**Kick-off memo: three-finger robotic hand for sorting and packing**

We build packing cells to order, each for a single customer. Their goods change weekly, and a separate gripper for every shape is costing us orders. We need one three-finger robotic hand, with a sense of touch, that adapts to the part without being reprogrammed. Plan for 30 hands a year. Our own fitters assemble and repair them.

**Work**
- Carry 7 kg in a grasp round the part, also with the palm facing down. The usual part is round, about 100 mm across.
- Take parts up to 140 mm wide. None is shorter than 80 mm.
- Pinch with 72 N between opposing fingertips.
- Close the empty hand from fully open in 2.5 s or less.
- Feel contact anywhere on the fingertips' gripping faces.

**Safety**
- Keep hold of the part when power fails. A fitter must then be able to free it with a common hand tool, taking nothing off.
- The cell's two-channel stop circuit must cut drive power and leave the electronics alive.

**Fit**
- Arm flange: ISO 9409-1-50-4-M6.
- Supply from the arm: 24 V DC, 85 W at most. Communication: RS-485.
- At most 240 mm from flange face to fingertips with the fingers upright, and at most 160 mm wide across the fingers, because it reaches into totes.
- At most 2.2 kg, since the arm's rating has to cover hand and part.
- The hand must come off the arm as one wired, tested unit, so that a customer can swap it in a shift break.

**Surroundings**
- Dry indoor halls with cardboard dust. No washdown.

**Cost**
- Aim for a build cost of 4,000 euros a hand, with tooling spread over the first year's hands.

---

**What the parts ask of the digits**

Two fingers face one thumb, so the thumb answers both: 36 N at each finger pad and 72 N at the thumb's. The pad's centre is 128 mm from the base axis (53 + 53 + 22). A pinch therefore asks 36 × 0.128 = 4.6 N m of a finger's drive and 9.2 N m of the thumb's. The other case is 7 kg (69 N) hanging in the digits with the palm down.

**Three motors, not nine**

A motor at each joint would give full control. But nine gearmotors of 131 g weigh 1.18 kg, more than half the mass limit, and each needs a driver and leads. One motor for the whole hand is cheapest, but it needs a differential before an off-centre part is held evenly. I use one motor per digit and let links and springs share out the bending. All three digits use the same pieces except for the mount, the gearmotor and the leads, which makes batches of 90 or more and serves the cost aim.

**A thumb that passes between the fingers**

The fingers stand 88 mm apart. The thumb, 41.9 mm over its pivot heads, passes between them with 2.1 mm on each side, so an empty hand can close fully. Fingers 55 mm apart would hold shorter parts, but the thumb would hit them. At 88 mm, an 80 mm part still covers about 16 mm of each finger.

The base axes of fingers and thumb lie 168 mm apart. This leaves 153 mm between the pads of upright digits, enough for a 140 mm part.

**Holding on without power**

Spur gears would waste less torque, but they need a brake. I choose a single-start worm with a 32-tooth bronze wheel. Its lead angle is 3.2 degrees, so it locks while mesh friction stays above about 0.05. A slot in the worm's rear end takes a 4 mm screwdriver through the back plate's opening, which frees the part.

Locking costs efficiency: 0.30 at a stall friction of 0.12.

| Drive | Gearmotor | At the crank | Needed | Speed |
|---|---|---|---|---|
| Finger | 0.48 N m, 320 rpm | 0.48 × 32 × 0.30 = 4.6 N m | 4.6 N m | 60 deg/s |
| Thumb | 0.98 N m, 240 rpm | 0.98 × 32 × 0.30 = 9.4 N m | 9.2 N m | 45 deg/s |

At the thumb's torque the worm is pushed endwise with 9.4 / 0.016 = 590 N. A thrust bearing for each direction takes this, two small ball bearings take the side load, and an Oldham coupling keeps both off the gearhead.

**Motors lying flat**

With an upright worm, a finger motor's face would lie 27 mm below the base axis and its end 115 mm below. Adding 146.5 mm of digit gives 261.5 mm, over the limit. With the motors flat, below the level of the palm, the base axis is 63 mm above the flange.

**Links that bend the outer joints**

Tendons are light, but they stretch and need retensioning by our fitters. Links do not. A crank on the worm wheel pushes a 52 mm lower link against a pair of rockers at the middle joint, and an upper link passes the motion to the tip. Springs keep the digit straight until a phalanx meets the part; the joints beyond it then curl.

With the digit straight, the lower link acts 26.1 mm from the base axis and carries up to 9.4 / 0.0261 = 360 N. It stands 21 degrees from dead centre, so small errors in the printed stops cannot jam it.

A 100 mm round part resting on the palm touches the digit √(84² + 48.5² − 55.5²) = 80 mm from the base axis. That is on the middle phalanx, so the hand holds it as a claw and does not wrap it.

**A pinch on nylon joints**

The phalanges are PA12, with joint pins running directly in reamed holes. In a thumb pinch the middle joint sees 72 × 0.075 = 5.4 N m backward. The lower link balances 2.1 N m and a stop must take 3.3 N m. If the phalanx's own back edge did this, 5.5 mm from the pin, the force would be about 600 N. Two bonded aluminium levers land 13 to 19 mm from the pin and cut it to about 200 N.

**Touch over the whole pad**

A switch under the pad would feel its middle only. Instead a silicone pad on a stiff plate floats on four shoulder screws, and three magnets approach three Hall sensors wherever it is pressed. After 0.9 mm the plate lands on the fingertip, which protects the board.

**Making thirty hands a year**

- Phalanges are printed in nylon: 90 a year of each kind would not pay for moulds with cross holes and cable channels. Joint pin holes and bush seats are reamed, since printed bores are too rough to run in.
- Housings, mounts, palm, links and cranks are milled 6061-T6, with corner radii that suit ordinary cutters. The flat rockers, stop levers and pad plates are cut by laser, and their precise holes are finished by machining.
- Base axles, joint pins and link pins are hardened, ground 420 stainless with a thread in each end.
- The worm is hardened 42CrMo4 with polished flanks.
- The finger pad alone needs a mould, a small one.
- Gearmotors, worm wheels, rolling bearings, most bushes, screws and connectors are bought.

**Wires across moving joints**

Each touch cable is 0.8 mm thick and runs behind the joint pins. Silicone grips and a bung clamp it on both sides of every joint, with slack bowed in the phalanges' channels. The controller board sits on a tray fixed to the palm frame, so every internal lead stays with the hand.

**Assembly and service**

Each digit is built on its housing: worm and cartridge first, then wheel and phalanges on the base axle, then links and pins. The thumb joins the palm frame; the fingers, already on their mounts, slide onto the palm and are dowelled and screwed from above. The board is plugged up in the open and its tray screwed on last. On the arm, the wrist plate is bolted down bare, the hand is lowered over its posts, and four M4 screws from the sides hold it.

**Check against the brief**

- Payload 7 kg: to be tested. With the palm down and a 100 mm part, the thumb should need about 4.3 N m, an estimate.
- Pinch 72 N: to be tested. The fingers have no torque in reserve and the thumb 2%, and both rest on the assumed mesh friction. If they fall short, the gearmotors need a higher ratio, for which the closing time leaves some room.
- Part size: 140 mm enters a 153 mm gap, and 80 mm reaches both fingers. Grip at these limits is to be tested.
- Closing: met by calculation, 95 degrees at 45 deg/s = 2.1 s for the thumb, against 2.5 s.
- Touch anywhere: to be tested, above all at the pad's rim.
- Hold without power: to be tested under vibration; if the worm creeps, the drives need brakes that the screwdriver can still overcome. Manual release: the slot is in reach, but turning it also turns the gearhead backward; the effort is to be tested.
- Two-channel stop: two switches in series cut the motor rail only; to be tested.
- Flange: met, with four 6.6 mm holes on a 50 mm circle, a 31.5 mm centring bore and a 6 mm pin hole. RS-485: to be tested with the controller board.
- Supply: the motors' limits add up to 3.5 A × 24 V = 84 W. That leaves 1 W for electronics whose 3.3 V converter can give 3.3 W, so 85 W isn't assured. Their draw has to be worked out, and the controller must cap the motors' total to fit; to be tested.
- Height: met, 63 + 146.5 = 209.5 mm against 240 mm. Width: met, 88 + 54.3 = 142 mm over the pivot screws, against 160 mm.
- Mass: estimated at 1.6 to 1.8 kg, under the limit of 2.2 kg; to be weighed.
- Removal as one unit: met, four screws and the outside leads.
- Cardboard dust: missed, since it can get into the gears.
- Cost: not costed; parts, labour and the pad's mould have to be priced before release. Three motors, common digits, printed phalanges and bought wheels serve it.

The gear room is open at the top and through the back plate's slot, so cardboard dust can reach the grease. Before release, each gear housing needs a dust cover that leaves the crank its full swing and still lets the screwdriver reach the worm, and the pinch has to be tested with it on. The model still lacks these covers. A flat plate over the slot would block the crank, which comes 17 mm out of it and swings through 95 degrees, and further when the outer joints curl. Still to be worked out are whether a rigid hood or a flexible boot suits, how the lower link passes through it, how it clears the first phalanx where that lands on the back plate, and how much it drags on fingers that have no torque to spare.

Some weak spots stay open. The nylon lugs have only 2.7 mm of wall round the pins, and their strength under the pinch must still be calculated. The outer joints have no position sensors. The fingers cannot spread. On parts narrower than about 25 mm the pads lean inward by 30 degrees or more, so such a pinch rests on friction; the brief names no thinnest part, so we have to ask for it.

design.py (build123d, millimetres) builds the pieces and their assembly, and ends with product, the parts list, where each made piece names the folder of its shop programs. Its other words: bodies: what moves as one, the first standing still; joins: how the copies of a body hold; joints: a tree, each at 0 in the pose drawn; stops: copies that meet at the end of a range; loops: pins that close a linkage; couples: gears, screws, belts and cables; springs: their two ends; cables: drawn only; order: each copy with the way it comes from, and how far; show: about six seconds of the product at work; stands: false if it is held, hung or bolted down; mounted: what a wall, door or bench holds; part_of: the larger machine; carries: the load of its use; yearly: how many are made in a year; spec: the ratings, loads, sizes and flows of such a product; drives: what moves each axis; tools: tool points with their payload; tolerances: datums, sizes and fits that matter, by piece. Part 1 of 3:

FILE: design.py
"""Three-finger adaptive robot hand: two fingers and a thumb, each closed by one gearmotor through a worm and two four-bar linkages.

A digit's own frame has its origin on the base axis, x across the digit, +y toward the palm and z along it. Flat pieces are drawn in (y, z) of that frame."""
import math

from build123d import *


# ---- layout
AXIS_Z = 63  # base axes over the wrist face; the supply plug, 11.1 high, has 12.9 under the left housing
FINGER_SPACING = 88
THUMB_Y = 168
LEANS = {"left finger": 26, "right finger": 24, "thumb": 35}
OPEN, CLOSED, CURL = 35, 60, 90  # base joint outward and inward; middle and tip joint

# ---- threads, fits and fasteners
PITCH = {1.6: 0.35, 2: 0.4, 2.5: 0.45, 3: 0.5, 4: 0.7}
CLEAR = {1.6: 2, 2: 2.4, 2.5: 2.9, 3: 3.4, 4: 4.5, 6: 6.6}
HEAD_BORE = {1.6: (3.4, 2.4), 2: (4.2, 2.3), 2.5: (5, 2.6), 3: (6, 3.3)}  # counterbores for cap screws: diameter, depth
SINK_D = 6.8  # ISO 10642 M3
PLAY, SLEEVE_PLAY = 0.04, 0.1  # off every shaft that runs; in loose sleeves
GRIP = 0.006  # k5, on the seats of the worm's bearings
LEAD_IN, WIDE_LEAD_IN = 0.3, 0.5  # in metal; in plastics
EDGE_BREAK = 0.3  # on the milled rims that a hand or the work meets
DOWEL_D, DOWEL_PRESS, DOWEL_SLIP = 3, 2.98, 3.05  # the pin, and the reamers for its two fits
PRINT_PLAY, RELIEF = 0.3, 0.5  # beside a sintered face; before one that must not bear

# ---- gear housing, back plate and mounts
HOUSING_W, HOUSING_TOP, HOUSING_ARC_Z = 50, 5.5, -17.5
HOUSING_BACK, HOUSING_FRONT = -14, 22
POCKET_W, POCKET_FRONT, POCKET_FLOOR, POCKET_R = 40.6, 18.2, -17.5, 6.5
CABLE_HOLE, CABLE_HOLE_D, CABLE_BUNG = (16, 9), 5.3, (6, 9)  # the bung, across and long, is squeezed in its hole and clamps the touch cable
SUMPS, SUMP, SUMP_R, SUMP_DEPTH = [(-16, 0.5), (16, 0.5)], (7.4, 24), 3.3, 10  # they lighten the belly; one holds the touch cable's loop, away from the crank
SUMP_FLOOR = POCKET_FLOOR - SUMP_DEPTH
BELLY_HOLES, BELLY_HOLE_D = {(-14, -32): 30, (14, -32): 17}, 6  # places and depths; they lighten it further, behind the back plate
HOUSING_SCREWS = [(-21.6, -11), (21.6, -11), (-21, -23), (21, -23)]
HOUSING_DOWELS = [(-9, -37), (9, -37)]
HOUSING_THREAD, DOWEL_DEPTH, DOWEL_HOLE = 6, 5, 6.5
BACK_T, SLOT_W, SLOT_BOTTOM = 4, 20.8, -28  # the slot clears the open crank, and lets a 4 mm screwdriver onto the worm
BACK_SCREWS = [(-6.3, -38), (6.3, -38)]
BACK_CHAMFER, TOP_CHAMFER, SEAM_W = 1, 0.6, 0.6
MOUNT_T = 5
MOUNT_FACE = HOUSING_FRONT + MOUNT_T
PALM_TOP = -1.5  # from the base axis
SHELF_T, SHELF_END, SHELF_TIP_W, SHELF_R = 3.5, 47, 43, 6
SHELF_SCREWS = [(-16, 41), (16, 41)]
SHELF_DOWEL = (0, 35)
THUMB_SCREWS_Z, THUMB_DOWEL_Z = (-13, -29), -21

# ---- worm drive
MODULE, TEETH, PRESSURE_ANGLE, BACKLASH = 1, 32, 20, 0.15
WORM_PITCH_D, WORM_L = 18, 9
WORM_FACE_R, WORM_CHAMFER = 7.5, 30  # the thread's ends are bevelled to below its root
WORM_Z = -(MODULE * TEETH + WORM_PITCH_D) / 2
WORM_LEAD = math.pi * MODULE
WORM_OD, WORM_ROOT = WORM_PITCH_D + 2 * MODULE, WORM_PITCH_D - 2.5 * MODULE
LEAD_ANGLE = math.degrees(math.atan(MODULE / WORM_PITCH_D))
WHEEL_W, WHEEL_OD, HUB_D = 8.4, MODULE * (TEETH + 3), 14
THROAT_DEPTH = MODULE / 2  # the rim is hollowed round the worm
WHEEL_BUSH = (6, 10, 6)  # bore, outside, length
WHEEL_PLAY = 0.1  # endwise, between the base bushes; the mesh allows 0.2 to each side
CRANK_DOWEL_R, CRANK_DOWEL_ANGLES = 10.6, (180, 240)
CRANK_SLOT_L, CRANK_SLOT_W = 3.4, 3.02  # a close slip fit on the second dowel, whose distance from the first may stray by 0.2
THRUST, THRUST_WASHER_T = (6, 14, 5), 1.5  # F6-14M: bore, outside, height
RADIAL = (4, 11, 4)  # 694
THRUST_SEAT = WORM_L / 2 + THRUST[2]
JOURNAL_START = THRUST_SEAT + 0.3
JOURNAL_END = JOURNAL_START + RADIAL[2]
CARTRIDGE_D, CARTRIDGE_NOSE, COUPLING_ROOM = 21, 1, 13
SHIM_RING_D, SHIM_RING_OUTER, SHIM_RING_T = 15, 21, 0.5  # behind the cartridge; picked by depth gauge from 0.1 to 1, so that the worm keeps under 0.1 of end play
WORM_BORES = [(CARTRIDGE_D, HOUSING_FRONT, -THRUST_SEAT, 0.8), (RADIAL[1], -THRUST_SEAT, HOUSING_BACK, LEAD_IN)]  # diameter, from y, to y, lead-in
RELEASE_SLOT = (1, 1.5)  # width and depth, for a 0.8 x 4 screwdriver that frees the grasp without power

# ---- Oldham coupling: the disc slides along the worm's tang, and across it on the hub's dogs
TANG_T, TANG_START, TANG_END = 2.4, 14, 18
COUPLING_D, COUPLING_START, COUPLING_L, COUPLING_BORE, SET_SCREW, SET_SCREW_Z = 11.5, 14.4, 10.2, 4.02, 4, 7
DOG_W, DOG_H, DOG_RECESS, DOG_CHAMFER = 3, 4.1, 8.6, 0.4
DISC_START, DISC_T, DISC_SLOT_L, DISC_WAIST, DISC_NOTCH_R, DISC_PLAY = 14.2, 4, 6.4, 5.6, 1.05, 0.1

# ---- gearmotor
MOTOR_D, GEARHEAD_L, MOTOR_L, ENCODER_L = 22, 39, 38, 11
THUMB_MOTOR_L = 51  # the thumb opposes both fingers, so its gearmotor gives twice their torque
BOSS_D, BOSS_SEAT, BOSS_H, MOTOR_PCD = 12, 12.1, 2, 18
SHAFT_D, SHAFT_L, SHAFT_FLAT = 4, 8.5, 3.5

# ---- phalanges
FIRST_L, MIDDLE_L, TIP_L = 53, 53, 40.5
FINGER_W, HALF_T, EDGE_R = 40, 5.5, 1.5
FLOOR_Y = 2.5
LUG_R, LUG_IN, LUG_OUT, LUG_ROOT, LUG_FILLET = 5.2, 4.3, 10.9, 24, 2.5
FIRST_LUG_BACK, MIDDLE_LUG_BACK = -4.8, -1.9  # y, halfway down to the root
GUSSET_TOP = [(HALF_T, -9.5), (3, -6.3), (1, -6.3), (-HALF_T, -11.9)]  # from the joint's axis; it lies under the rocker
RIB = [(-4.8, -12), (-4.8, -20), (FLOOR_Y, -34), (FLOOR_Y, -12)]  # runs on from the first phalanx's gussets, beside the stop levers
HEEL_W, SHOULDER_DROP = 3, 9.5
LEVER_T, LEVER_EYE_R, LEVER_ARM, LEVER_TAIL = 2, 4.2, ((0, 17), 2.5), ((-1, -19), 2)  # the middle joint's stop levers: middle and radius of each end
LEVER_SEAT, LEVER_LIP_Z = 6, -1  # the length on which the tail lands; where the lips that cover the eye end
PIVOT_SINK = (7.4, 1.2)  # for washer and head, so that the thumb passes between the fingers
AXLE_D, JOINT_PIN_D, LINK_PIN_D = 6, 5, 4
BASE_BUSH_D, FLANGE_D, FLANGE_T = 8, 12, 0.9
NOTCH_W, NOTCH_R = 18.8, 18.1
FIRST_CHANNEL, FIRST_WALLS, CHANNEL_START = 28.8, 37, 8
MIDDLE_CHANNEL, TIP_FORK, WEB_END = 24, 22.4, 17.5
WALL_ROOT = -4.5  # where the back walls run into the bar
MIDDLE_WALL = [(-HALF_T, 13.5), (-13.5, 20.5), (-13.5, 41), (-12, 44.8), (-HALF_T, 44.8)]
FIRST_WALL_TOP = [(-14, 21), (-14, 29.5), (-8, 34.5), (-8, FIRST_L - HALF_T - RELIEF), (WALL_ROOT, FIRST_L - HALF_T - RELIEF)]
WALL_EDGE_R, FLOOR_HOLE_D, FLOOR_HOLE_Z = 0.8, 1.5, 30
FIRST_ANCHOR, MIDDLE_ANCHOR_Z, ANCHOR_HOLE_D, ANCHOR_HEAD_D, ANCHOR_NECK_D, ANCHOR_NECK_L = (-8.7, 19.5), 22.5, 4.25, 6.4, 2.5, 20
FIRST_SPARES, MIDDLE_SPARES, SPARE_D = (25.5,), (28, 32.5), 2  # pilot holes for other places of the anchors
CABLE_X, CABLE_WAY, CABLE_WAY_R, CABLE_WAY_TILT = 8, (5, 2), 6.3, 32  # the ways pass the touch cable with its plug on
CABLE_GRIP, GRIP_SEAT_D, TIP_GRIP_AT = (3, 4), 2.4, 5.5  # a slit silicone sleeve, across and long, which its seat squeezes onto the cable
CLIP, CLIP_GAP, CLIP_RISE = (5.4, 3.2, 3), 1.8, 1.6  # width, height and length of the clips that hold these sleeves
LEG_CLIP = (CABLE_HOLE[0], 2.5)  # x and z, on the first phalanx's back

# ---- fingertip
TIP_BACK, PAD_SEAT, PAD_FRONT, PAD_CROWN, PAD_START = -4, 2.5, 7.5, 6.2, 8.5
TIP_KNEE, TIP_CROWN_W, KNEE_R, CROWN_R, TIP_EDGE_R = 23, 19, 10, 16, 2
ROOT_RAMP, ROOT_RIB = (9, 10), 1.1
WINDOW_W, WINDOW_Z = 12.4, (14.4, 33.5)
PORT_X, PORT_W, PORT_Z = 10.3, 4, (13.5, 28.5)
PAD_THREAD, PAD_SCREWS = 1.6, [(-9, 33.3), (9, 33.3), (-15, 17.5), (15, 17.5)]
ROOT_HOLES, ROOT_HOLE_D = [(x, 10.7) for x in (-15.5, -6.4, 6.4, 15.5)], 1.3
TOUCH_T, TOUCH_W, TOUCH_Z, TOUCH_KNEE, TOUCH_TOP_W, TOUCH_NOTCH = 1, 22, (12.5, 34.3), 28, 7, (4.5, 16.5)
TOUCH_FLOOR = -0.1  # the board lies on it with its whole back, and its sensors stay 0.5 under the pad's seat
WELL_FLOOR, WELL_Z = -2, (9, 19)  # takes the cable from the plug to its way
PAD_EDGE_R, PAD_KNEE_R = 1.5, 30
PAD_PLATE_T, PAD_RIM, GUIDE_HOLE_D = 2, 1.5, 2.3
GUIDE_EASE, GUIDE_EASE_DEPTH = (1.25, 3.5), 3  # the lower holes are oval in the face that a pinch at the crown stretches
PAD_STROKE, PAD_FREE = 0.9, 0.3  # until the plate lands on the fingertip; the first part of it, until the rim bears
PAD_CENTRE_Z = 22
SENSORS = [(-6, 20.5), (6, 20.5), (0, 28.5)]
MAGNET_D, MAGNET_T, MAGNET_POCKET = 3, 1, (3.1, 1.3)
PIPS, PIP_D, PIP_SQUEEZE = [(-9.3, 24), (9.3, 24)], 2, 0.4
SHOULDER_D, PAD_THREAD_L = 2, 1.8
SHOULDER_L = PAD_SEAT + PAD_STROKE - TIP_BACK - HEAD_BORE[PAD_THREAD][1]

# ---- linkage, with the digit straight
CRANK_PIN = (-31, -6.5)  # from the base axis
ROCKER_OUT = (-26, 0.5)  # from the middle axis
ROCKER_LOW = (-11, -11.5)
TIP_PIN = (-9.3, -5.7)  # from the tip axis
LINK_W, LINK_T, LINK_EYE_R, LINK_FILLET, LINK_CHAMFER, EYE_R = 8, 5, 3.8, 4, 0.4, 3.3
LINK_BUSH, ROCKER_BUSH = (4, 5.5, LINK_W), (5, 7, 3)  # bore, outside, length
CRANK_T, CRANK_BEND = 4, (-21, -0.9)
CRANK_FILLET = 8  # in the crook between the arm's root and its reach, which every grip stretches
ROCKER_T, ROCKER_IN, ROCKER_EYE_R, ROCKER_WAIST = 3, 11.1, 4, (-13.5, -0.6)
BRACKET_T, BRACKET_FOOT, BRACKET_TOP, BRACKET_SCREW_Z = 6, 2.5, ROOT_RAMP[0], 6.6
BRACKET_SEAT, BOSS_L = -HALF_T - RELIEF, 4.8  # the foot bears only on a boss round its screw
TONGUE_T, TONGUE_R, TONGUE_FILLET, TONGUE_PLAY = 2.6, 4.2, 1.6, PRINT_PLAY  # each bracket has an eye on the joint pin, on a tongue whose root spreads as far as the boss
TONGUE_TOP = 3.8  # the eye is flat toward the bracket's screw, which keeps its full wall of nylon
TAPPING_PILOT = (2, 8)  # diameter and depth
SPACER_D, SPACER_L = 6.4, 7
CRANK_SPAN = WHEEL_W + 2 * CRANK_T
ROCKER_SPAN = 2 * (ROCKER_IN + ROCKER_T)
BRACKET_SPAN = 2 * (ROCKER_IN + BRACKET_T)
BRACKET_X = ROCKER_IN + BRACKET_T / 2
BUSH_START = (CRANK_SPAN + WHEEL_PLAY) / 2
BASE_BUSH_L = POCKET_W / 2 - BUSH_START
LOWER_TOP, UPPER_TOP = (ROCKER_LOW[0], FIRST_L + ROCKER_LOW[1]), (TIP_PIN[0], MIDDLE_L + TIP_PIN[1])
LOWER_L, UPPER_L = math.dist(CRANK_PIN, LOWER_TOP), math.dist(ROCKER_OUT, UPPER_TOP)

# ---- torsion springs
WIRE_D, COIL_R, COILS, COIL_PITCH, PRELOAD = 1, 4.5, 6, 1.1, 44
LONG_LEG, SHORT_LEG, SHORT_LEG_TILT = 36, 9, 20
LONG_LEG_TILT = math.degrees(math.acos((COIL_R + WIRE_D / 2 + ANCHOR_NECK_D / 2) / math.hypot(FIRST_ANCHOR[0], FIRST_L - FIRST_ANCHOR[1])) - math.atan2(FIRST_L - FIRST_ANCHOR[1], -FIRST_ANCHOR[0]))
MIDDLE_ANCHOR = (FIRST_ANCHOR[0] + (MIDDLE_ANCHOR_Z - FIRST_ANCHOR[1]) * math.tan(math.radians(LONG_LEG_TILT)), MIDDLE_ANCHOR_Z)  # further up the same spring's leg
COIL_WRAP = 360 * COILS + SHORT_LEG_TILT - LONG_LEG_TILT
COIL_L = COIL_PITCH * COIL_WRAP / 360
LEG_HOLE_D = 1.8
SLEEVE_D, SLEEVE_L = 7.4, 8

# ---- palm and wrist, in the hand's frame
PALM_T, PALM_Y = 6, 84
PALM_Z = AXIS_Z + PALM_TOP
PALM_END = THUMB_Y - MOUNT_FACE
PALM_GAP = 0.3  # to the mounts, which seat on shelves and sides
SIDE_IN, SIDE_T = 11.5, 6
SIDE_THREAD, END_THREAD = 7, 9.5
SIDE_X = SIDE_IN + SIDE_T / 2
BAR_END, BAR_ROOT = 65, 58
PALM_EDGE = [(37, SHELF_END), (37, 64), (24, 112), (24, 129), (SIDE_IN + SIDE_T, 135), (SIDE_IN + SIDE_T, PALM_END - PALM_GAP)]
PALM_RADII = {1: SHELF_R, 2: SHELF_R, 3: 4.5, 4: 20, 5: 20, 6: 5, 7: 4.5}
DISH_D, DISH_DEPTH = 58, 3.5
PALM_POCKETS_Y, PALM_POCKET, PALM_POCKET_R = (44, 125), (20, 24, 3.5), 4.5  # underneath, between the sides
PALM_SCREWS_Y, PALM_DOWEL_Y, FRAME_DOWEL_OUT = (47, 122), 55, 4.5
WRIST_Y, WRIST_W, WRIST_L, WRIST_T, WRIST_R = 87, 46, 72, 8, 4
WRIST_END_W, WRIST_END_L, WRIST_TAPER = 34.4, 13, 1.5  # its ends pass beside the tray's flanges
WRIST_PCD, WRIST_BORE, WRIST_PIN = 50, 31.5, 6  # ISO 9409-1-50-4-M6; the arm brings four M6 x 16 cap screws, a centring ring and a pin
POST_IN, POST_L, POST_TOP, POST_CHAMFER, WRIST_SCREW_Z = 4.5, 9, 23, 0.8, 18.5  # four posts between the palm sides
WRIST_SCREWS_Y = [WRIST_Y + side * (WRIST_L - POST_L) / 2 for side in (-1, 1)]
ARCH_L, ARCH_TOP, ARCH_R = WRIST_L - 2 * POST_L, 44, 8  # spans the heads of the flange screws
TRAY_T, TRAY_TOP, TRAY_R = 2.5, 3, 1.5  # the sheet is bent at a radius of its thickness
LIP_X, LIP_Y, LIP_RIGHT, LIP_W, LIP_TOP = -33.5, 8, -10, 4.5, 12
TRAY_LEFT, TRAY_FLANGE_W, TRAY_FLANGE_TOP, TRAY_SCREW_Z = -38, 10, 29, 25  # a driver reaches the screws under the left motor
TRAY_WINDOW = (22, 16, -15, 30.5)  # width, length, x, y
OUTRIGGER_W = 7  # props the board behind its supply and motor sockets
TIE_HOLES, TIE_HOLE_D = [(-21, 12), (-14, 12)], 3  # for the tie that holds the arm's supply cable

# ---- controller board
BOARD_T, STANDOFF_L = 1.6, 3
BOARD_Z = TRAY_TOP + STANDOFF_L
BOARD_LEFT, BOARD_INNER, BOARD_RIGHT = -46, -24, 2
BOARD_FRONT, BOARD_STEP, BOARD_REAR = 13.5, 50, 130
BOARD_LOBE = [(BOARD_LEFT, 60), (-54, 52), (-54, 33), (-61, 26), (-61, BOARD_FRONT)]
BOARD_HOLES, BOARD_HOLE_D = [(-56.3, 25.6), (-29.5, 18), (-2, 18), (-18, 44.5), (-29.5, 66), (-29.5, 113)], 2.7

# ---- connectors: x, y and turn on the controller board
TERMINAL = (-47, BOARD_FRONT, 0)
MOTOR_SOCKETS = {"left finger": (BOARD_LEFT, 113, -90), "right finger": (-56.5, BOARD_FRONT, 0), "thumb": (BOARD_RIGHT, 44, 90)}
ENCODER_SOCKETS = {"left finger": (-41, 103, 0), "right finger": (-27, 125, 90), "thumb": (-10.5, 47, 0)}
TOUCH_SOCKETS = {"left finger": (-24, 32, 0), "right finger": (-8, 32, 90), "thumb": (-35, 120, 0)}
LEAD_SOCKETS = {"bus in": (-43, 124, 90), "service": (-42, 40, 90), "stop": (-35, 127, 0), "bus out": (-1.5, 33, 90)}
TERMINAL_SIZE, TERMINAL_PITCH = (9, 9.2, 7.3), 3.81  # Phoenix MC 1,5/2-G-3,81
MOTOR_SOCKET_SIZE, MOTOR_PITCH, MOTOR_PLUG_OUT = (5.9, 7.6, 4.8), 2, 2  # JST PH
SIGNAL_PITCH, SIGNAL_DEPTH, SIGNAL_H, SIGNAL_PLUG_OUT = 1.25, 3.2, 4.2, 1  # Molex PicoBlade
SIGNAL_WAYS, SHELL_T, PLUG_GRIP = 4, 0.5, 0.04
LEAD_WAYS = {"bus in": 6, "service": 7, "bus out": 6, "stop": 5}  # the service and stop leads fit no other socket, at either end; the bus sockets are wired alike
SPARE_WAYS = {"service": 1}  # the last way of its plugs stays empty
TOUCH_SOCKET_SIZE, TOUCH_PLUG_SIZE, TIP_SOCKET_Z = (5.4, 1.75, 2.7), (4.4, 1.4, 1.2), 17.5  # JST SUR, at both ends of the touch cable
IDC_SIZE, IDC_PITCH = (12.3, 6, 9), 2.54  # IEC 60603-13, 2 x 3
STOP_PLUG_SIZE, STOP_PITCH = (12, 3.5, 7.4), 2  # Hirose DF3
TAG_OFFSET, TAG_L, GLAND_L = 7, 2.5, 1.5

# ---- cable runs
LEAD_D, TOUCH_CABLE_D = 1.5, 0.8
BEHIND_JOINT = [(CABLE_X, -6.2, 0), (CABLE_X, -5.8, -3.5)]  # from the joint's axis
BOW_R, BOW_TOP = 6, 45.5  # 13.7 of slack in each channel, of which a full bend takes 10
FIRST_BOW_Y, MIDDLE_BOW_Y = (-5.8, -5.4, -4.5, -3.3, -1.9, -0.7, 0.1, 0.7), (-4.2, -3, -2, -1.2, -0.6, 0, 0.4, 0.8)  # at every eighth of a turn, over the lugs
CLIP_Z = BOW_TOP - 4 * BOW_R - CABLE_GRIP[1] / 2
IN_TIP = [(6.4, -1, 16.2), (CABLE_X, -0.3, 12.6)]
IN_FIRST = [(9.3, -0.5, 13.8), (12.2, -4.6, 11), (14.9, -6.8, 7.8)]
BASE_LOOP = [(-10, -20), (-9, -23), (-6, -25), (5.5, -23)]  # (y, z); it is clamped at both ends, rolls in one plane, 7 beside the crank, and is still slack when the digit is closed
UNDER_HOUSING = [(11, -40.5), (16, -42), (26, -41)]  # (y, z)
TOUCH_RUNS = {"left finger": [(-31, 50, 23), (-35, 70, 23), (-41, 73, 22), (-46, 66, 18), (-51, 56, 11.5), (-58, 49, 6), (-64, 46, 9), (-61, 45.5, 15), (-52, 45, 20), (-32, 36, 21)],  # its surplus hangs in a loop
              "right finger": [(52, 33, 23), (-1, 33, 22)], "thumb": [(-21, 134, 24), (-33, 124, 22)]}
MOTOR_RUNS = {"left finger": [(-48, 125, 36), (-56, 122, 26), (-60, 116, 13), (-59, 113, 5), (-53, 113, 6)],
              "right finger": [(44, 128, 31), (38, 118, 15), (30, 70, 11), (14, 28, 5), (0, 7, 6), (-14, -1, 6), (-36, -9, 5.5), (-52, -6, 5.5)],
              "thumb": [(2, 28, 34), (9, 29, 23), (15, 37, 14)]}
LEAD_ORDER = {"left finger": -1, "right finger": 1, "thumb": 1}
ENCODER_RUNS = {"left finger": [(-44, 121.5, 26.5), (-43, 116, 21.5), (-41.5, 108, 19.5)], "right finger": [(40, 126, 26), (26, 131, 13), (-13, 131, 15), (-23, 127, 19)], "thumb": [(-2, 30.5, 28), (-6, 34, 21.5), (-10, 42.5, 19.5)]}
LEAD_RUNS = {"bus in": [(-47, 122, 18), (-53, 112, 16), (-58, 96, 13), (-64, 82, 7), (-72, 71, 3), (-86, 58, 2), (-100, 42, 3), (-112, 39, 5), (-122, 48, 10), (-131, 53, 10), (-138, 50, 6), (-142, 36, 2)],
             "service": [(-47, 40, 17.5), (-55, 39, 11), (-68, 38, 3), (-84, 38, 1), (-101, 39, 1), (-114, 41, 1), (-123, 48, 1), (-128, 66, 1), (-129, 90, 3), (-126, 109, 4), (-120, 121, 3)],
             "stop": [(-33, 133, 18), (-24, 150, 11), (-11, 180, 8), (-5, 208, 11), (-12, 224, 13), (-28, 231, 10)],
             "bus out": [(4, 33, 17), (16, 33, 9), (25, 30, 2), (33, 28, 2)]}


# ================================================================ helpers
def polar(r, degrees):
    return (r * math.cos(math.radians(degrees)), r * math.sin(math.radians(degrees)))


def across(x, point=(0, 0), side=1):
    """A place at x and (y, z) whose z axis points across the digit."""
    return Plane((x, *point), x_dir=(0, 1, 0), z_dir=(side, 0, 0)).location


def along(y, point=(0, 0), side=1):
    """A place at y and (x, z) whose z axis points along y."""
    return Plane((point[0], y, point[1]), x_dir=(0, 0, 1), z_dir=(0, side, 0)).location


def upright(z, point, side=1):
    return Plane((*point, z), x_dir=(1, 0, 0), z_dir=(0, 0, side)).location


def tangent_place(x, r, tilt):
    """A place on the back of a circle about a joint; its z axis is the tangent that leans forward by tilt."""
    return Rot(-tilt, 0, 0) * Pos(x, -r, 0)


def turned(profile):
    """The solid that a list of (radius, z) gives about z."""
    with BuildPart() as piece:
        with BuildSketch(Plane.XZ) as half:
            with BuildLine():
                Polyline(profile, close=True)
            make_face()
        revolve(half.sketch, Axis.Z)
    return piece.part


def bore(d, depth):
    """A flat-bottomed hole that goes down from z = 0."""
    return turned([(0, 0), (d / 2, 0), (d / 2, -depth), (0, -depth)])


def seat(d, depth, lead_in=LEAD_IN):
    """The same with a lead-in, for a pin, bush or bearing."""
    return turned([(0, 0), (d / 2 + lead_in, 0), (d / 2, -lead_in), (d / 2, -depth), (0, -depth)])


def eye(d, length, lead_in=LEAD_IN):
    """A through hole with a lead-in at each end; its middle lies on z = 0."""
    half = [(0, length / 2), (d / 2 + lead_in, length / 2), (d / 2, length / 2 - lead_in)]
    return turned([*half, *((r, -z) for r, z in reversed(half))])


def tap_drill_depth(d, depth):
    return depth + 2.5 * PITCH[d]


def tapped(d, depth):
    """A blind tapped hole that goes down from z = 0, with the tap drill's end below it."""
    core, end = (d - PITCH[d]) / 2, tap_drill_depth(d, depth)
    return turned([(0, 0), (d / 2, 0), (d / 2, -depth), (core, -depth), (core, -end), (0, -end - 0.6 * core)])


def counterbored(d, through):
    wide, deep = HEAD_BORE[d]
    return turned([(0, 0), (wide / 2, 0), (wide / 2, -deep), (CLEAR[d] / 2, -deep), (CLEAR[d] / 2, -through), (0, -through)])


def outline(points, radii=None):
    """A face through the points; radii rounds the corners whose index it names."""
    with BuildSketch() as shape:
        with BuildLine():
            Polyline(points, close=True)
        make_face()
        for index, radius in (radii or {}).items():
            fillet(shape.vertices().sort_by_distance((*points[index], 0))[0], radius)
    return shape.sketch if shape.faces()[0].normal_at().Z > 0 else Sketch([-shape.faces()[0]])


def symmetric(half, radii):
    """An outline from its right half."""
    return outline(half + [(-x, y) for x, y in reversed(half)], {**radii, **{2 * len(half) - 1 - k: r for k, r in radii.items()}})


def slab_x(shape, x0, x1):
    """A (y, z) outline drawn out from x0 to x1."""
    return Solid.extrude((Plane.YZ.offset(x0) * shape).face(), (x1 - x0, 0, 0))


def slab_y(shape, y0, y1):
    """An (x, z) outline drawn out from y0 to y1."""
    return Solid.extrude((Plane.XZ.offset(-y0) * shape).face(), (0, y1 - y0, 0))


def block(x0, x1, y0, y1, z0, z1):
    return Solid.make_box(x1 - x0, y1 - y0, z1 - z0, Plane((x0, y0, z0)))


def pattern(feature, *places):
    return [place * feature for place in places]


def u_outline(top):
    """The outline that housing, back plate and mounts share."""
    half = HOUSING_W / 2
    with BuildSketch() as shape:
        with BuildLine():
            Polyline((-half, HOUSING_ARC_Z), (-half, top), (half, top), (half, HOUSING_ARC_Z))
            ThreePointArc((half, HOUSING_ARC_Z), (0, HOUSING_ARC_Z - half), (-half, HOUSING_ARC_Z))
        make_face()
    return shape.sketch


WORM_AXIS = (0, WORM_Z)
MOTOR_SCREWS = [(x, WORM_Z + z) for x, z in (polar(MOTOR_PCD / 2, 45 + 90 * k) for k in range(4))]
THUMB_SCREWS = [(side * SIDE_X, z) for side in (-1, 1) for z in THUMB_SCREWS_Z]
THUMB_DOWELS = [(side * SIDE_X, THUMB_DOWEL_Z) for side in (-1, 1)]
SIDES = (-1, 1)


# ================================================================ housings and palm
def make_gear_housing():
    with BuildPart() as housing:
        add(slab_y(u_outline(HOUSING_TOP), HOUSING_BACK, HOUSING_FRONT))
        chamfer(housing.edges().filter_by(Axis.Y).group_by(Axis.Z)[-1], TOP_CHAMFER)
        half = POCKET_W / 2
        with BuildSketch(Plane.XY.offset(POCKET_FLOOR)):
            add(symmetric([(half, HOUSING_BACK - 1), (half, POCKET_FRONT)], {1: POCKET_R}))
        extrude(amount=HOUSING_TOP - POCKET_FLOOR, mode=Mode.SUBTRACT)
        chamfer([e for e in housing.edges().group_by(Axis.Z)[-1] if abs(e.center().X) < half + 0.01 and HOUSING_BACK + 1 < e.center().Y < POCKET_FRONT + 1], LEAD_IN)
        add(Rot(-CLOSED, 0, 0) * block(-half, half, -HALF_T, HALF_T, 0, HOUSING_FRONT + 5), mode=Mode.SUBTRACT)  # the ramp that stops the closing phalanx
        add(across(-HOUSING_W / 2, side=-1) * seat(AXLE_D, HOUSING_W), mode=Mode.SUBTRACT)
        for d, mouth, end, lead_in in WORM_BORES:
            add(along(mouth, WORM_AXIS) * seat(d, mouth - end, lead_in), mode=Mode.SUBTRACT)
        with BuildSketch(Plane.XY.offset(POCKET_FLOOR)):
            with Locations(*SUMPS):
                RectangleRounded(*SUMP, SUMP_R)
        extrude(amount=-SUMP_DEPTH, mode=Mode.SUBTRACT)
        add(pattern(tapped(3, HOUSING_THREAD), *[along(HOUSING_FRONT, p) for p in HOUSING_SCREWS]), mode=Mode.SUBTRACT)
        add(pattern(seat(DOWEL_PRESS, DOWEL_HOLE), *[along(HOUSING_FRONT, p) for p in HOUSING_DOWELS]), mode=Mode.SUBTRACT)
        add(pattern(tapped(2.5, HOUSING_THREAD), *[along(HOUSING_BACK, p, -1) for p in BACK_SCREWS]), mode=Mode.SUBTRACT)
        add([along(HOUSING_BACK, p, -1) * bore(BELLY_HOLE_D, depth) for p, depth in BELLY_HOLES.items()], mode=Mode.SUBTRACT)
        add(upright(SUMP_FLOOR, CABLE_HOLE) * bore(CABLE_HOLE_D, HOUSING_W / 2), mode=Mode.SUBTRACT)
    return housing.part


def make_back_plate():
    face = HOUSING_BACK - BACK_T
    with BuildPart() as plate:
        add(slab_y(u_outline(HOUSING_TOP), face, HOUSING_BACK))
        with BuildSketch(Plane.XZ.offset(-HOUSING_BACK)):
            with Locations((0, HOUSING_TOP)):
                SlotOverall(2 * (HOUSING_TOP - SLOT_BOTTOM), SLOT_W, rotation=90)
        extrude(amount=BACK_T, mode=Mode.SUBTRACT)
        chamfer(plate.faces().sort_by(Axis.Y)[0].edges(), BACK_CHAMFER)
        with BuildSketch(Plane.XY.offset(SLOT_BOTTOM)):  # centre seam
            with Locations((0, face)):
                RegularPolygon(SEAM_W / 2, 4)
        extrude(amount=-HOUSING_W / 2, mode=Mode.SUBTRACT)
        add(pattern(counterbored(2.5, BACK_T), *[along(face, p, -1) for p in BACK_SCREWS]), mode=Mode.SUBTRACT)
    return plate.part


def mount_plate(top):
    """The plate that carries a gearmotor on one face and a gear housing on the other."""
    with BuildPart() as plate:
        add(slab_y(u_outline(top), HOUSING_FRONT, MOUNT_FACE))
        add(along(MOUNT_FACE, WORM_AXIS) * seat(BOSS_SEAT, MOUNT_T), mode=Mode.SUBTRACT)
        add(pattern(bore(CLEAR[3], MOUNT_T), *[along(MOUNT_FACE, p) for p in HOUSING_SCREWS]), mode=Mode.SUBTRACT)
        add(pattern(seat(DOWEL_SLIP, MOUNT_T), *[along(HOUSING_FRONT, p, -1) for p in HOUSING_DOWELS]), mode=Mode.SUBTRACT)
        add(pattern(counterbored(2, MOUNT_T), *[along(HOUSING_FRONT, p, -1) for p in MOTOR_SCREWS]), mode=Mode.SUBTRACT)
    return plate.part


def make_finger_mount():
    top = PALM_TOP + SHELF_T
    with BuildPart() as mount:
        add(mount_plate(top))
        with BuildSketch(Plane.XY.offset(PALM_TOP)):
            add(symmetric([(HOUSING_W / 2, MOUNT_FACE), (SHELF_TIP_W / 2, SHELF_END)], {1: SHELF_R}))
        extrude(amount=SHELF_T)
        chamfer(mount.faces().sort_by(Axis.Z)[-1].edges(), EDGE_BREAK)
        add(pattern(bore(CLEAR[4], SHELF_T), *[upright(top, p) for p in SHELF_SCREWS]), mode=Mode.SUBTRACT)
        add(upright(top, SHELF_DOWEL) * seat(DOWEL_SLIP, SHELF_T), mode=Mode.SUBTRACT)
    return mount.part


def make_thumb_mount():
    with BuildPart() as mount:
        add(mount_plate(PALM_TOP))
        add(pattern(counterbored(3, MOUNT_T), *[along(HOUSING_FRONT, p, -1) for p in THUMB_SCREWS]), mode=Mode.SUBTRACT)
        add(pattern(seat(DOWEL_SLIP, MOUNT_T), *[along(MOUNT_FACE, p) for p in THUMB_DOWELS]), mode=Mode.SUBTRACT)
    return mount.part


FINGER_X = [side * FINGER_SPACING / 2 for side in SIDES]
PALM_SCREWS = [(side * SIDE_X, y) for side in SIDES for y in PALM_SCREWS_Y]
PALM_THREADS = [(x + dx, y) for x in FINGER_X for dx, y in SHELF_SCREWS]
PALM_DOWELS = [(x + SHELF_DOWEL[0], SHELF_DOWEL[1]) for x in FINGER_X]
SIDE_DOWELS = [(side * SIDE_X, PALM_DOWEL_Y) for side in SIDES]
DISH_R = (DISH_D**2 / 4 + DISH_DEPTH**2) / (2 * DISH_DEPTH)


def make_palm_plate():
    """Its top lies on z = 0."""
    with BuildPart() as palm:
        with BuildSketch():
            add(symmetric([(BAR_ROOT, MOUNT_FACE + PALM_GAP), (BAR_END, SHELF_DOWEL[1]), (BAR_END, SHELF_END), *PALM_EDGE], PALM_RADII))
        extrude(amount=-PALM_T)
        chamfer(palm.faces().filter_by(Axis.Z).edges(), EDGE_BREAK)
        with BuildSketch(Plane.XZ.offset(-PALM_Y)) as dish:
            with BuildLine():
                RadiusArc((DISH_D / 2, 0), (0, -DISH_DEPTH), DISH_R)
                Polyline((0, -DISH_DEPTH), (0, 0), (DISH_D / 2, 0))
            make_face()
        revolve(dish.sketch, Axis((0, PALM_Y, 0), (0, 0, 1)), mode=Mode.SUBTRACT)
        with BuildSketch(Plane.XY.offset(-PALM_T)):
            with Locations(*[(0, y) for y in PALM_POCKETS_Y]):
                RectangleRounded(*PALM_POCKET[:2], PALM_POCKET_R)
        extrude(amount=PALM_POCKET[2], mode=Mode.SUBTRACT)
        with Locations(*PALM_SCREWS):
            CounterSinkHole(CLEAR[3] / 2, SINK_D / 2, PALM_T + 1, 90)
        with Locations(*PALM_THREADS):
            Hole(2)  # M4
        with Locations(*PALM_DOWELS):
            CounterSinkHole(DOWEL_PRESS / 2, DOWEL_PRESS / 2 + LEAD_IN, PALM_T + 1, 90)
        add(pattern(seat(DOWEL_SLIP, PALM_T), *[upright(-PALM_T, p, -1) for p in SIDE_DOWELS]), mode=Mode.SUBTRACT)
    return palm.part


SIDE_TOP = PALM_Z - PALM_T


def make_palm_side():
    """Drawn in (y, z) of the hand. A notch in its front foot straddles a dowel of the wrist plate."""
    front, foot, heel, low = PALM_SCREWS_Y[0] - 5, WRIST_Y - WRIST_L / 2, WRIST_Y + WRIST_L / 2, AXIS_Z + THUMB_SCREWS_Z[1] - 4
    with BuildPart() as side:
        with BuildSketch():
            add(outline([(foot, WRIST_T), (heel, WRIST_T), (heel, WRIST_T + 6), (PALM_END - 10, low), (PALM_END, low), (PALM_END, SIDE_TOP), (front, SIDE_TOP),
                         (front, SIDE_TOP - 14), (foot, SIDE_TOP - 24)], {2: 4.5, 3: 4.5, 7: 4.5, 8: 4.5}))
            with Locations((WRIST_Y, 0)):
                RectangleRounded(ARCH_L, 2 * ARCH_TOP, ARCH_R, mode=Mode.SUBTRACT)
            with Locations((WRIST_SCREWS_Y[0], WRIST_T)):
                SlotCenterToCenter(2 * FRAME_DOWEL_OUT, DOWEL_SLIP, rotation=90, mode=Mode.SUBTRACT)
            with Locations(*[(y, WRIST_SCREW_Z) for y in WRIST_SCREWS_Y]):
                Circle(CLEAR[4] / 2, mode=Mode.SUBTRACT)
            with Locations(*[(y, TRAY_SCREW_Z) for y in WRIST_SCREWS_Y]):
                Circle(2.5 / 2, mode=Mode.SUBTRACT)  # M2.5
        extrude(amount=SIDE_T / 2, both=True)
        add(pattern(tapped(3, SIDE_THREAD), *[along(SIDE_TOP, (y, 0)) for y in PALM_SCREWS_Y]), mode=Mode.SUBTRACT)
        add(pattern(tapped(3, END_THREAD), *[across(PALM_END, (AXIS_Z + z, 0)) for z in THUMB_SCREWS_Z]), mode=Mode.SUBTRACT)
        add(pattern(seat(DOWEL_PRESS, DOWEL_HOLE), along(SIDE_TOP, (PALM_DOWEL_Y, 0)), across(PALM_END, (AXIS_Z + THUMB_DOWEL_Z, 0))), mode=Mode.SUBTRACT)
    return side.part


WRIST_DOWELS = [(side * SIDE_X, WRIST_SCREWS_Y[0]) for side in SIDES]
FLANGE_HOLES = [(x, WRIST_Y + y) for x, y in (polar(WRIST_PCD / 2, 45 + 90 * k) for k in range(4))]
WRIST_PIN_AT = (0, WRIST_Y + WRIST_PCD / 2)
POST_OUT = SIDE_IN - PLAY / 2


def make_wrist_plate():
    """The adapter, which stays on the arm; the whole hand, wired and tested, is lowered over its posts and screwed to them from the sides."""
    end, neck = WRIST_L / 2, WRIST_L / 2 - WRIST_END_L
    quarter = [(WRIST_W / 2, neck - WRIST_TAPER), (WRIST_END_W / 2, neck + WRIST_TAPER), (WRIST_END_W / 2, end)]
    with BuildPart() as plate:
        with BuildSketch():
            with Locations((0, WRIST_Y)):
                add(symmetric([(x, -y) for x, y in reversed(quarter)] + quarter, {0: 1.5, 1: WRIST_R + 0.5, 2: WRIST_R, 3: WRIST_R, 4: WRIST_R + 0.5, 5: 1.5}))
        extrude(amount=WRIST_T)
        with BuildSketch(Plane.XY.offset(WRIST_T)):
            with Locations((0, WRIST_Y)), GridLocations(POST_IN + POST_OUT, WRIST_L - POST_L, 2, 2):
                Rectangle(POST_OUT - POST_IN, POST_L)
        extrude(amount=POST_TOP - WRIST_T)
        chamfer([e for e in plate.edges().filter_by(Axis.Y).group_by(Axis.Z)[-1] if abs(e.center().X) > POST_IN + 1], POST_CHAMFER)
        add(pattern(bore(4, 2 * POST_OUT), *[across(POST_OUT, (y, WRIST_SCREW_Z)) for y in WRIST_SCREWS_Y]), mode=Mode.SUBTRACT)  # M4
        with Locations(*FLANGE_HOLES):
            Hole(CLEAR[6] / 2)
        for d, middle in ((WRIST_BORE, (0, WRIST_Y)), (WRIST_PIN, WRIST_PIN_AT)):
            add(upright(0, middle, -1) * seat(d, WRIST_T), mode=Mode.SUBTRACT)
        add(pattern(seat(DOWEL_PRESS, WRIST_T), *[upright(WRIST_T, p) for p in WRIST_DOWELS]), mode=Mode.SUBTRACT)
    return plate.part


TRAY_FACE = -SIDE_IN - SIDE_T
TRAY_BENDS = [(TRAY_FACE - 2 * TRAY_T, 1, TRAY_FLANGE_TOP, TRAY_FLANGE_W, WRIST_SCREWS_Y),
              (LIP_X + 2 * TRAY_T, -1, LIP_TOP, LIP_W, [LIP_Y + LIP_W / 2])]  # the x at which each begins, the side to which it runs, its top, width and middles
TRAY_HOLES = [(CLEAR[4], WRIST_SCREW_Z), (CLEAR[2.5], TRAY_SCREW_Z)]  # in each flange


def tray_floor():
    """What stays flat of the board tray, without its small holes."""
    (root, *_), (lip_root, *_) = TRAY_BENDS
    end, prop = BOARD_HOLES[0][0] - OUTRIGGER_W / 2, [BOARD_HOLES[0][1] + side * OUTRIGGER_W / 2 for side in SIDES]
    tabs = [y + side * TRAY_FLANGE_W / 2 for y in WRIST_SCREWS_Y for side in SIDES]
    edge, step = root - TRAY_T / 2, tabs[0] - TRAY_T
    with BuildSketch() as floor:
        add(outline([(lip_root, LIP_Y), (LIP_RIGHT, LIP_Y), (BOARD_RIGHT, BOARD_FRONT), (BOARD_RIGHT, step), (root, step), (root, tabs[1]), (edge, tabs[1]), (edge, tabs[2]), (root, tabs[2]), (root, tabs[3]),
                     (LIP_X, tabs[3]), (TRAY_LEFT, tabs[1]), (TRAY_LEFT, prop[1]), (end, prop[1]), (end, prop[0]), (LIP_X, prop[0]), (LIP_X, LIP_Y + LIP_W), (lip_root, LIP_Y + LIP_W)],
                    {**dict.fromkeys((2, 3, 10, 12, 15), WRIST_R), **dict.fromkeys((13, 14), OUTRIGGER_W / 2 - 0.5)}))
        with Locations((lip_root - 1.5 * TRAY_T, LIP_Y + LIP_W + TRAY_T / 2), (root + 1.5 * TRAY_T, step + TRAY_T / 2)):  # bend reliefs
            SlotOverall(4 * TRAY_T, TRAY_T, mode=Mode.SUBTRACT)
        with Locations(TRAY_WINDOW[2:]):
            RectangleRounded(*TRAY_WINDOW[:2], WRIST_R, mode=Mode.SUBTRACT)
    return floor.sketch


def make_board_tray():
    """Carries the controller board, and hangs by two flanges on the left palm side, so that the board and all its leads stay with the hand. A lip guards the board's edge."""
    with BuildPart() as tray:
        with BuildSketch(Plane.XY.offset(TRAY_TOP)):
            add(tray_floor())
        extrude(amount=-TRAY_T)
        for root, side, top, width, middles in TRAY_BENDS:
            with BuildSketch(*[Plane.XZ.offset(-y) for y in middles]):
                with Locations((root, TRAY_TOP + TRAY_T)):
                    Circle(2 * TRAY_T)
                    Circle(TRAY_T, mode=Mode.SUBTRACT)
                with Locations((root + side * TRAY_T, TRAY_TOP)):
                    Rectangle(2 * TRAY_T, 2 * TRAY_T, mode=Mode.INTERSECT)
                with Locations((root + 1.5 * side * TRAY_T, top)):
                    Rectangle(TRAY_T, top - TRAY_TOP - TRAY_T, align=(Align.CENTER, Align.MAX))
            extrude(amount=width / 2, both=True)
        fillet(tray.edges().filter_by(Axis.X).group_by(Axis.Z)[-1], TRAY_R)
        add([across(TRAY_FACE, (y, z)) * bore(d, TRAY_T) for y in WRIST_SCREWS_Y for d, z in TRAY_HOLES], mode=Mode.SUBTRACT)
        for d, points in ((2.5, BOARD_HOLES), (TIE_HOLE_D, TIE_HOLES)):  # the board's are tapped M2.5
            add(pattern(bore(d, TRAY_T), *[upright(TRAY_TOP, p) for p in points]), mode=Mode.SUBTRACT)
    return tray.part


# ================================================================ worm drive
JOURNAL_R, COLLAR_R = (RADIAL[0] + GRIP) / 2, (THRUST[0] + GRIP) / 2
THREAD_END = WORM_L / 2 - (WORM_OD / 2 - WORM_FACE_R) * math.tan(math.radians(WORM_CHAMFER))
WORM_PROFILE = [(JOURNAL_R - LEAD_IN, -JOURNAL_END), (JOURNAL_R, LEAD_IN - JOURNAL_END), (JOURNAL_R, -JOURNAL_START), (COLLAR_R, -JOURNAL_START), (COLLAR_R, -WORM_L / 2),
                (WORM_FACE_R, -WORM_L / 2), (WORM_OD / 2, -THREAD_END), (WORM_OD / 2, THREAD_END), (WORM_FACE_R, WORM_L / 2), (COLLAR_R, WORM_L / 2), (COLLAR_R, JOURNAL_START), (JOURNAL_R, JOURNAL_START),
                (JOURNAL_R, TANG_END - LEAD_IN), (JOURNAL_R - LEAD_IN, TANG_END)]
FLANK = math.tan(math.radians(PRESSURE_ANGLE))
GROOVE_TIP = WORM_LEAD / 2 - (WORM_PITCH_D - WORM_ROOT) * FLANK


def flats(width, reach, root, end):
    """What is milled from both sides of a tang that runs along x; its end has a lead-in."""
    lead_in = math.copysign(DOG_CHAMFER, end - root)
    return [slab_x(outline([(side * width / 2, root), (side * reach, root), (side * reach, end), (side * (width / 2 - DOG_CHAMFER), end), (side * width / 2, end - lead_in)]), -reach, reach) for side in SIDES]

def make_worm():
    """Single start, right-handed; a crest lies on +x at z = 0."""
    root, out = WORM_ROOT / 2, WORM_OD / 2 + 0.2
    wide = GROOVE_TIP / 2 + (out - root) * FLANK
    groove = sweep(Plane.XZ * outline([(root, -GROOVE_TIP / 2), (out, -wide), (out, wide), (root, GROOVE_TIP / 2)]), Helix(WORM_LEAD, WORM_LEAD, root), is_frenet=True)
    with BuildPart() as worm:
        add(Rot(0, 0, 45) * turned([(0, -JOURNAL_END), *WORM_PROFILE, (0, TANG_END)]))
        for turn in range(-3, 3):
            add(Pos(0, 0, turn * WORM_LEAD) * Rot(0, 0, -180) * groove, mode=Mode.SUBTRACT)
        add(flats(TANG_T, RADIAL[0], TANG_START, TANG_END), mode=Mode.SUBTRACT)
        with Locations((0, 0, -JOURNAL_END)):
            Box(5, RELEASE_SLOT[0], 2 * RELEASE_SLOT[1], mode=Mode.SUBTRACT)
    return worm.part


def tooth_ring(z):
    """The wheel's section, z beside its middle plane: involutes, shifted out as the worm's round falls back and turned by its lead. A gap lies on +x."""
    pitch, fall = MODULE * TEETH / 2, lambda r: r - math.sqrt(r**2 - z**2)
    base, root, tip = pitch * math.cos(math.radians(PRESSURE_ANGLE)), pitch - 1.25 * MODULE + fall(WORM_OD / 2), WHEEL_OD / 2 - THROAT_DEPTH * (1 - (2 * z / WHEEL_W)**2)
    involute = lambda r: math.tan(math.acos(min(base / r, 1))) - math.acos(min(base / r, 1))
    half_gap = lambda r: math.degrees((WORM_LEAD / 2 + BACKLASH - 2 * fall(WORM_PITCH_D / 2) * FLANK) / (2 * pitch) + involute(r) - involute(pitch))
    twist = math.degrees(z * MODULE / WORM_PITCH_D / pitch)
    flanks = [[(*polar(r, twist + 360 * k / TEETH + side * half_gap(r)), z) for r in (root, (root + tip) / 2, tip)[::side]] for k in range(TEETH) for side in SIDES]
    return Wire([edge for flank, following in zip(flanks, flanks[1:] + flanks[:1]) for edge in (Edge.make_three_point_arc(*flank), Edge.make_line(flank[-1], following[0]))])


CRANK_DOWELS = [polar(CRANK_DOWEL_R, angle) for angle in CRANK_DOWEL_ANGLES]


def make_worm_wheel():
    """A stock wheel, throated: its teeth wrap round the worm, which bears along a line across their width. Its supplier reams the two dowel holes."""
    with BuildPart() as wheel:
        loft([Face(tooth_ring(k * WHEEL_W / 2)) for k in (-1, 0, 1)])
        Cylinder(HUB_D / 2, CRANK_SPAN)
        add(eye(WHEEL_BUSH[1], CRANK_SPAN), mode=Mode.SUBTRACT)
        add(pattern(eye(DOWEL_PRESS, WHEEL_W), *[Pos(*p) for p in CRANK_DOWELS]), mode=Mode.SUBTRACT)
    return wheel.part


CARTRIDGE_R, CARTRIDGE_L = (CARTRIDGE_D - PLAY / 2) / 2, HOUSING_FRONT - SHIM_RING_T - THRUST_SEAT
CARTRIDGE_SEAT = TANG_START - THRUST_SEAT


def make_bearing_cartridge():
    """Holds the worm's front bearing, and passes its thrust through the shim to the mount."""
    with BuildPart() as cartridge:
        Cylinder(CARTRIDGE_R, CARTRIDGE_L, align=(Align.CENTER, Align.CENTER, Align.MIN))
        for end, size in ((0, CARTRIDGE_NOSE), (-1, LEAD_IN)):
            chamfer(cartridge.edges().filter_by(GeomType.CIRCLE).sort_by(Axis.Z)[end], size)
        add(upright(0, (0, 0), -1) * seat(RADIAL[1], CARTRIDGE_L), mode=Mode.SUBTRACT)
        add(upright(CARTRIDGE_L, (0, 0)) * seat(COUPLING_ROOM, CARTRIDGE_L - CARTRIDGE_SEAT), mode=Mode.SUBTRACT)
    return cartridge.part


def make_motor_coupling():
    """The hub on the gearhead's shaft; its two dogs lie on the y axis."""
    with BuildPart() as coupling:
        Cylinder(COUPLING_D / 2, COUPLING_L, align=(Align.CENTER, Align.CENTER, Align.MIN))
        chamfer(coupling.edges().filter_by(GeomType.CIRCLE), LEAD_IN)
        add(Pos(0, 0, COUPLING_L) * seat(COUPLING_BORE, COUPLING_L), mode=Mode.SUBTRACT)
        add(upright(0, (0, 0), -1) * bore(DOG_RECESS, DOG_H), mode=Mode.SUBTRACT)
        add([Rot(0, 0, 90) * flat for flat in flats(DOG_W, COUPLING_D, DOG_H, 0)], mode=Mode.SUBTRACT)
        add(across(COUPLING_D / 2, (0, SET_SCREW_Z)) * bore(SET_SCREW, COUPLING_D / 2), mode=Mode.SUBTRACT)  # M4
    return coupling.part


def make_coupling_disc():
    """Hardened; it takes up 0.2 of offset between gearhead and worm, in any direction."""
    with BuildPart() as disc:
        with BuildSketch():
            Circle(COUPLING_D / 2)
            SlotOverall(DISC_SLOT_L, TANG_T + DISC_PLAY, mode=Mode.SUBTRACT)
            with GridLocations(0, DISC_WAIST + COUPLING_D, 1, 2):
                RectangleRounded(DOG_W + DISC_PLAY, COUPLING_D, DISC_NOTCH_R, mode=Mode.SUBTRACT)
        extrude(amount=DISC_T)
    return disc.part


# ================================================================ pins and sleeves
PIN_THREAD = {3: 6.5, 2.5: 4.8}
JOINT_PIN_L = FINGER_W - 2 * PIVOT_SINK[1]


def pin_profile(d, length):
    r = (d - PLAY) / 2
    return [(r - LEAD_IN, -length / 2), (r, LEAD_IN - length / 2), (r, length / 2 - LEAD_IN), (r - LEAD_IN, length / 2)]


def tapped_pin(d, length, thread):
    with BuildPart() as pin:
        add(turned([(0, -length / 2), *pin_profile(d, length), (0, length / 2)]))
        add(pattern(tapped(thread, PIN_THREAD[thread]), *[upright(side * length / 2, (0, 0), side) for side in SIDES]), mode=Mode.SUBTRACT)
    return pin.part


def make_base_axle():
    return tapped_pin(AXLE_D, HOUSING_W, 3)


def make_joint_pin():
    return tapped_pin(JOINT_PIN_D, JOINT_PIN_L, 3)


def make_crank_pin():
    return tapped_pin(LINK_PIN_D, CRANK_SPAN, 2.5)


def make_rocker_pin():
    return tapped_pin(LINK_PIN_D, ROCKER_SPAN, 2.5)


def make_bracket_pin():
    return tapped_pin(LINK_PIN_D, BRACKET_SPAN, 2.5)


def make_spring_anchor():
    with BuildPart() as anchor:
        add(make_bracket_pin())
        add(tube(ANCHOR_NECK_D, LINK_PIN_D + 1, -ANCHOR_NECK_L / 2, ANCHOR_NECK_L / 2), mode=Mode.SUBTRACT)
    return anchor.part


def tube(inside, outside, z0, z1):
    return turned([(inside / 2, z0), (outside / 2, z0), (outside / 2, z1), (inside / 2, z1)])


BASE_BUSH_R = (BASE_BUSH_D - PLAY) / 2


def make_base_bush():
    """Reaches from the worm wheel's hub to the housing's cheek: a pair holds the wheel on the worm's centre plane, and the first phalanx floats on them. Its flange stands on z = 0."""
    with BuildPart() as bush:
        Cylinder(FLANGE_D / 2, FLANGE_T, align=(Align.CENTER, Align.CENTER, Align.MIN))
        Cylinder(BASE_BUSH_R, BASE_BUSH_L, align=(Align.CENTER, Align.CENTER, Align.MIN))
        rims = bush.edges().filter_by(GeomType.CIRCLE).sort_by(Axis.Z)
        chamfer([rims[0], rims[-1]], LEAD_IN)
        add(Pos(0, 0, BASE_BUSH_L / 2) * eye(AXLE_D, BASE_BUSH_L), mode=Mode.SUBTRACT)
    return bush.part


def loose_sleeve(pin, outside, length):
    """Its lead-ins centre it on the pin that is pushed through; its middle lies on z = 0."""
    with BuildPart() as sleeve:
        Cylinder(outside / 2, length)
        add(eye(pin + SLEEVE_PLAY, length, WIDE_LEAD_IN), mode=Mode.SUBTRACT)
    return sleeve.part


def make_link_spacer():
    return loose_sleeve(LINK_PIN_D, SPACER_D, SPACER_L)


def make_spring_sleeve():
    return loose_sleeve(JOINT_PIN_D, SLEEVE_D, SLEEVE_L)


LONG_LEG_AT, SHORT_LEG_AT = tangent_place(-COIL_L / 2, COIL_R, LONG_LEG_TILT), tangent_place(COIL_L / 2, COIL_R, SHORT_LEG_TILT)
LONG_LEG_TIP, SHORT_LEG_TIP = (LONG_LEG_AT * Pos(0, 0, -LONG_LEG)).position, (SHORT_LEG_AT * Pos(0, 0, SHORT_LEG)).position


def make_joint_spring():
    """Left-handed about the x axis, as it sits in a straight joint. Bending the joint winds it tighter."""
    start = LONG_LEG_AT.position
    coil = Plane((start.X, 0, 0), x_dir=(0, start.Y, start.Z), z_dir=(1, 0, 0))
    with BuildPart() as spring:
        with BuildLine() as wire:
            add(coil * Helix(COIL_PITCH, COIL_L, COIL_R, lefthand=True, mode=Mode.PRIVATE))
            Line(LONG_LEG_TIP, start)
            Line(SHORT_LEG_AT.position, SHORT_LEG_TIP)
        with BuildSketch(Plane(LONG_LEG_AT).offset(-LONG_LEG)):
            Circle(WIRE_D / 2)
        sweep(path=wire.wire(), transition=Transition.TRANSFORMED)
    return spring.part


# ================================================================ linkage
CRANK_HOLES = [(CRANK_DOWELS[0], DOWEL_PRESS), (CRANK_PIN, LINK_PIN_D)]
CRANK_SLOT_ANGLE = sum(CRANK_DOWEL_ANGLES) / 2 - 90  # it points at the first dowel
ROCKER_HOLES = [((0, 0), ROCKER_BUSH[1]), (ROCKER_OUT, LINK_PIN_D), (ROCKER_LOW, LINK_PIN_D)]


def make_crank_arm():
    """Pressed onto the wheel's first dowel, which locates it; the second bears on the flanks of a slot, and keeps it from turning."""
    with BuildPart() as arm:
        with BuildSketch() as shape:
            with BuildLine(mode=Mode.PRIVATE):
                root = CenterArc((0, 0), CRANK_DOWEL_R, CRANK_DOWEL_ANGLES[0], CRANK_DOWEL_ANGLES[1] - CRANK_DOWEL_ANGLES[0])
                reach = ThreePointArc(CRANK_DOWELS[0], CRANK_BEND, CRANK_PIN)
            SlotArc(root, 2 * EYE_R)
            SlotArc(reach, 2 * EYE_R)
            fillet(shape.vertices().sort_by_distance((-CRANK_DOWEL_R - EYE_R, -EYE_R, 0))[0], CRANK_FILLET)
            with Locations(CRANK_DOWELS[1]):
                SlotOverall(CRANK_SLOT_L, CRANK_SLOT_W, rotation=CRANK_SLOT_ANGLE, mode=Mode.SUBTRACT)
        extrude(amount=CRANK_T / 2, both=True)
        chamfer([e for flank in arm.faces().filter_by(Axis.Z) for e in flank.inner_wires()[0].edges()], LEAD_IN)
        add([Pos(*p) * eye(d, CRANK_T) for p, d in CRANK_HOLES], mode=Mode.SUBTRACT)
    return arm.part


def push_link(length):
    with BuildPart() as link:
        with BuildSketch() as shape:
            with Locations((length / 2, 0)):
                Rectangle(length, LINK_T)
            with Locations((0, 0), (length, 0)):
                Circle(LINK_EYE_R)
            fillet([v for v in shape.vertices() if abs(abs(v.Y) - LINK_T / 2) < 0.01], LINK_FILLET)
        extrude(amount=LINK_W / 2, both=True)
        chamfer(link.faces().filter_by(Axis.Z).edges(), LINK_CHAMFER)
        add(pattern(eye(LINK_BUSH[1], LINK_W, LEAD_IN), Pos(0, 0), Pos(length, 0)), mode=Mode.SUBTRACT)
    return link.part


def make_lower_link():
    return push_link(LOWER_L)


def make_upper_link():
    return push_link(UPPER_L)


def belt(a, ra, b, rb):
    """The two ends of the line that touches two circles on their right, going from a to b."""
    angle = math.degrees(math.atan2(b[1] - a[1], b[0] - a[0]) - math.acos((ra - rb) / math.dist(a, b)))
    return tuple(Vector(a) + Vector(polar(ra, angle))), tuple(Vector(b) + Vector(polar(rb, angle)))


def make_rocker():
    """Its hollow upper edge clears the middle phalanx while the tip curls."""
    hub = LUG_R - 0.2
    eyes = [((0, 0), hub), (ROCKER_OUT, ROCKER_EYE_R), (ROCKER_LOW, EYE_R)]
    with BuildPart() as rocker:
        with BuildSketch():
            with BuildLine():
                crest = polar(hub, 125), tuple(Vector(ROCKER_OUT) + Vector(polar(ROCKER_EYE_R, 60)))[:2]
                ThreePointArc(crest[0], ROCKER_WAIST, crest[1])
                Polyline(crest[1], *belt(*eyes[1], *eyes[2]), *belt(*eyes[2], *eyes[0]), crest[0])
            make_face()
            for middle, r in eyes:
                with Locations(middle):
                    Circle(r)
        extrude(amount=ROCKER_T / 2, both=True)
        add([Pos(*p) * eye(d, ROCKER_T) for p, d in ROCKER_HOLES], mode=Mode.SUBTRACT)
    return rocker.part
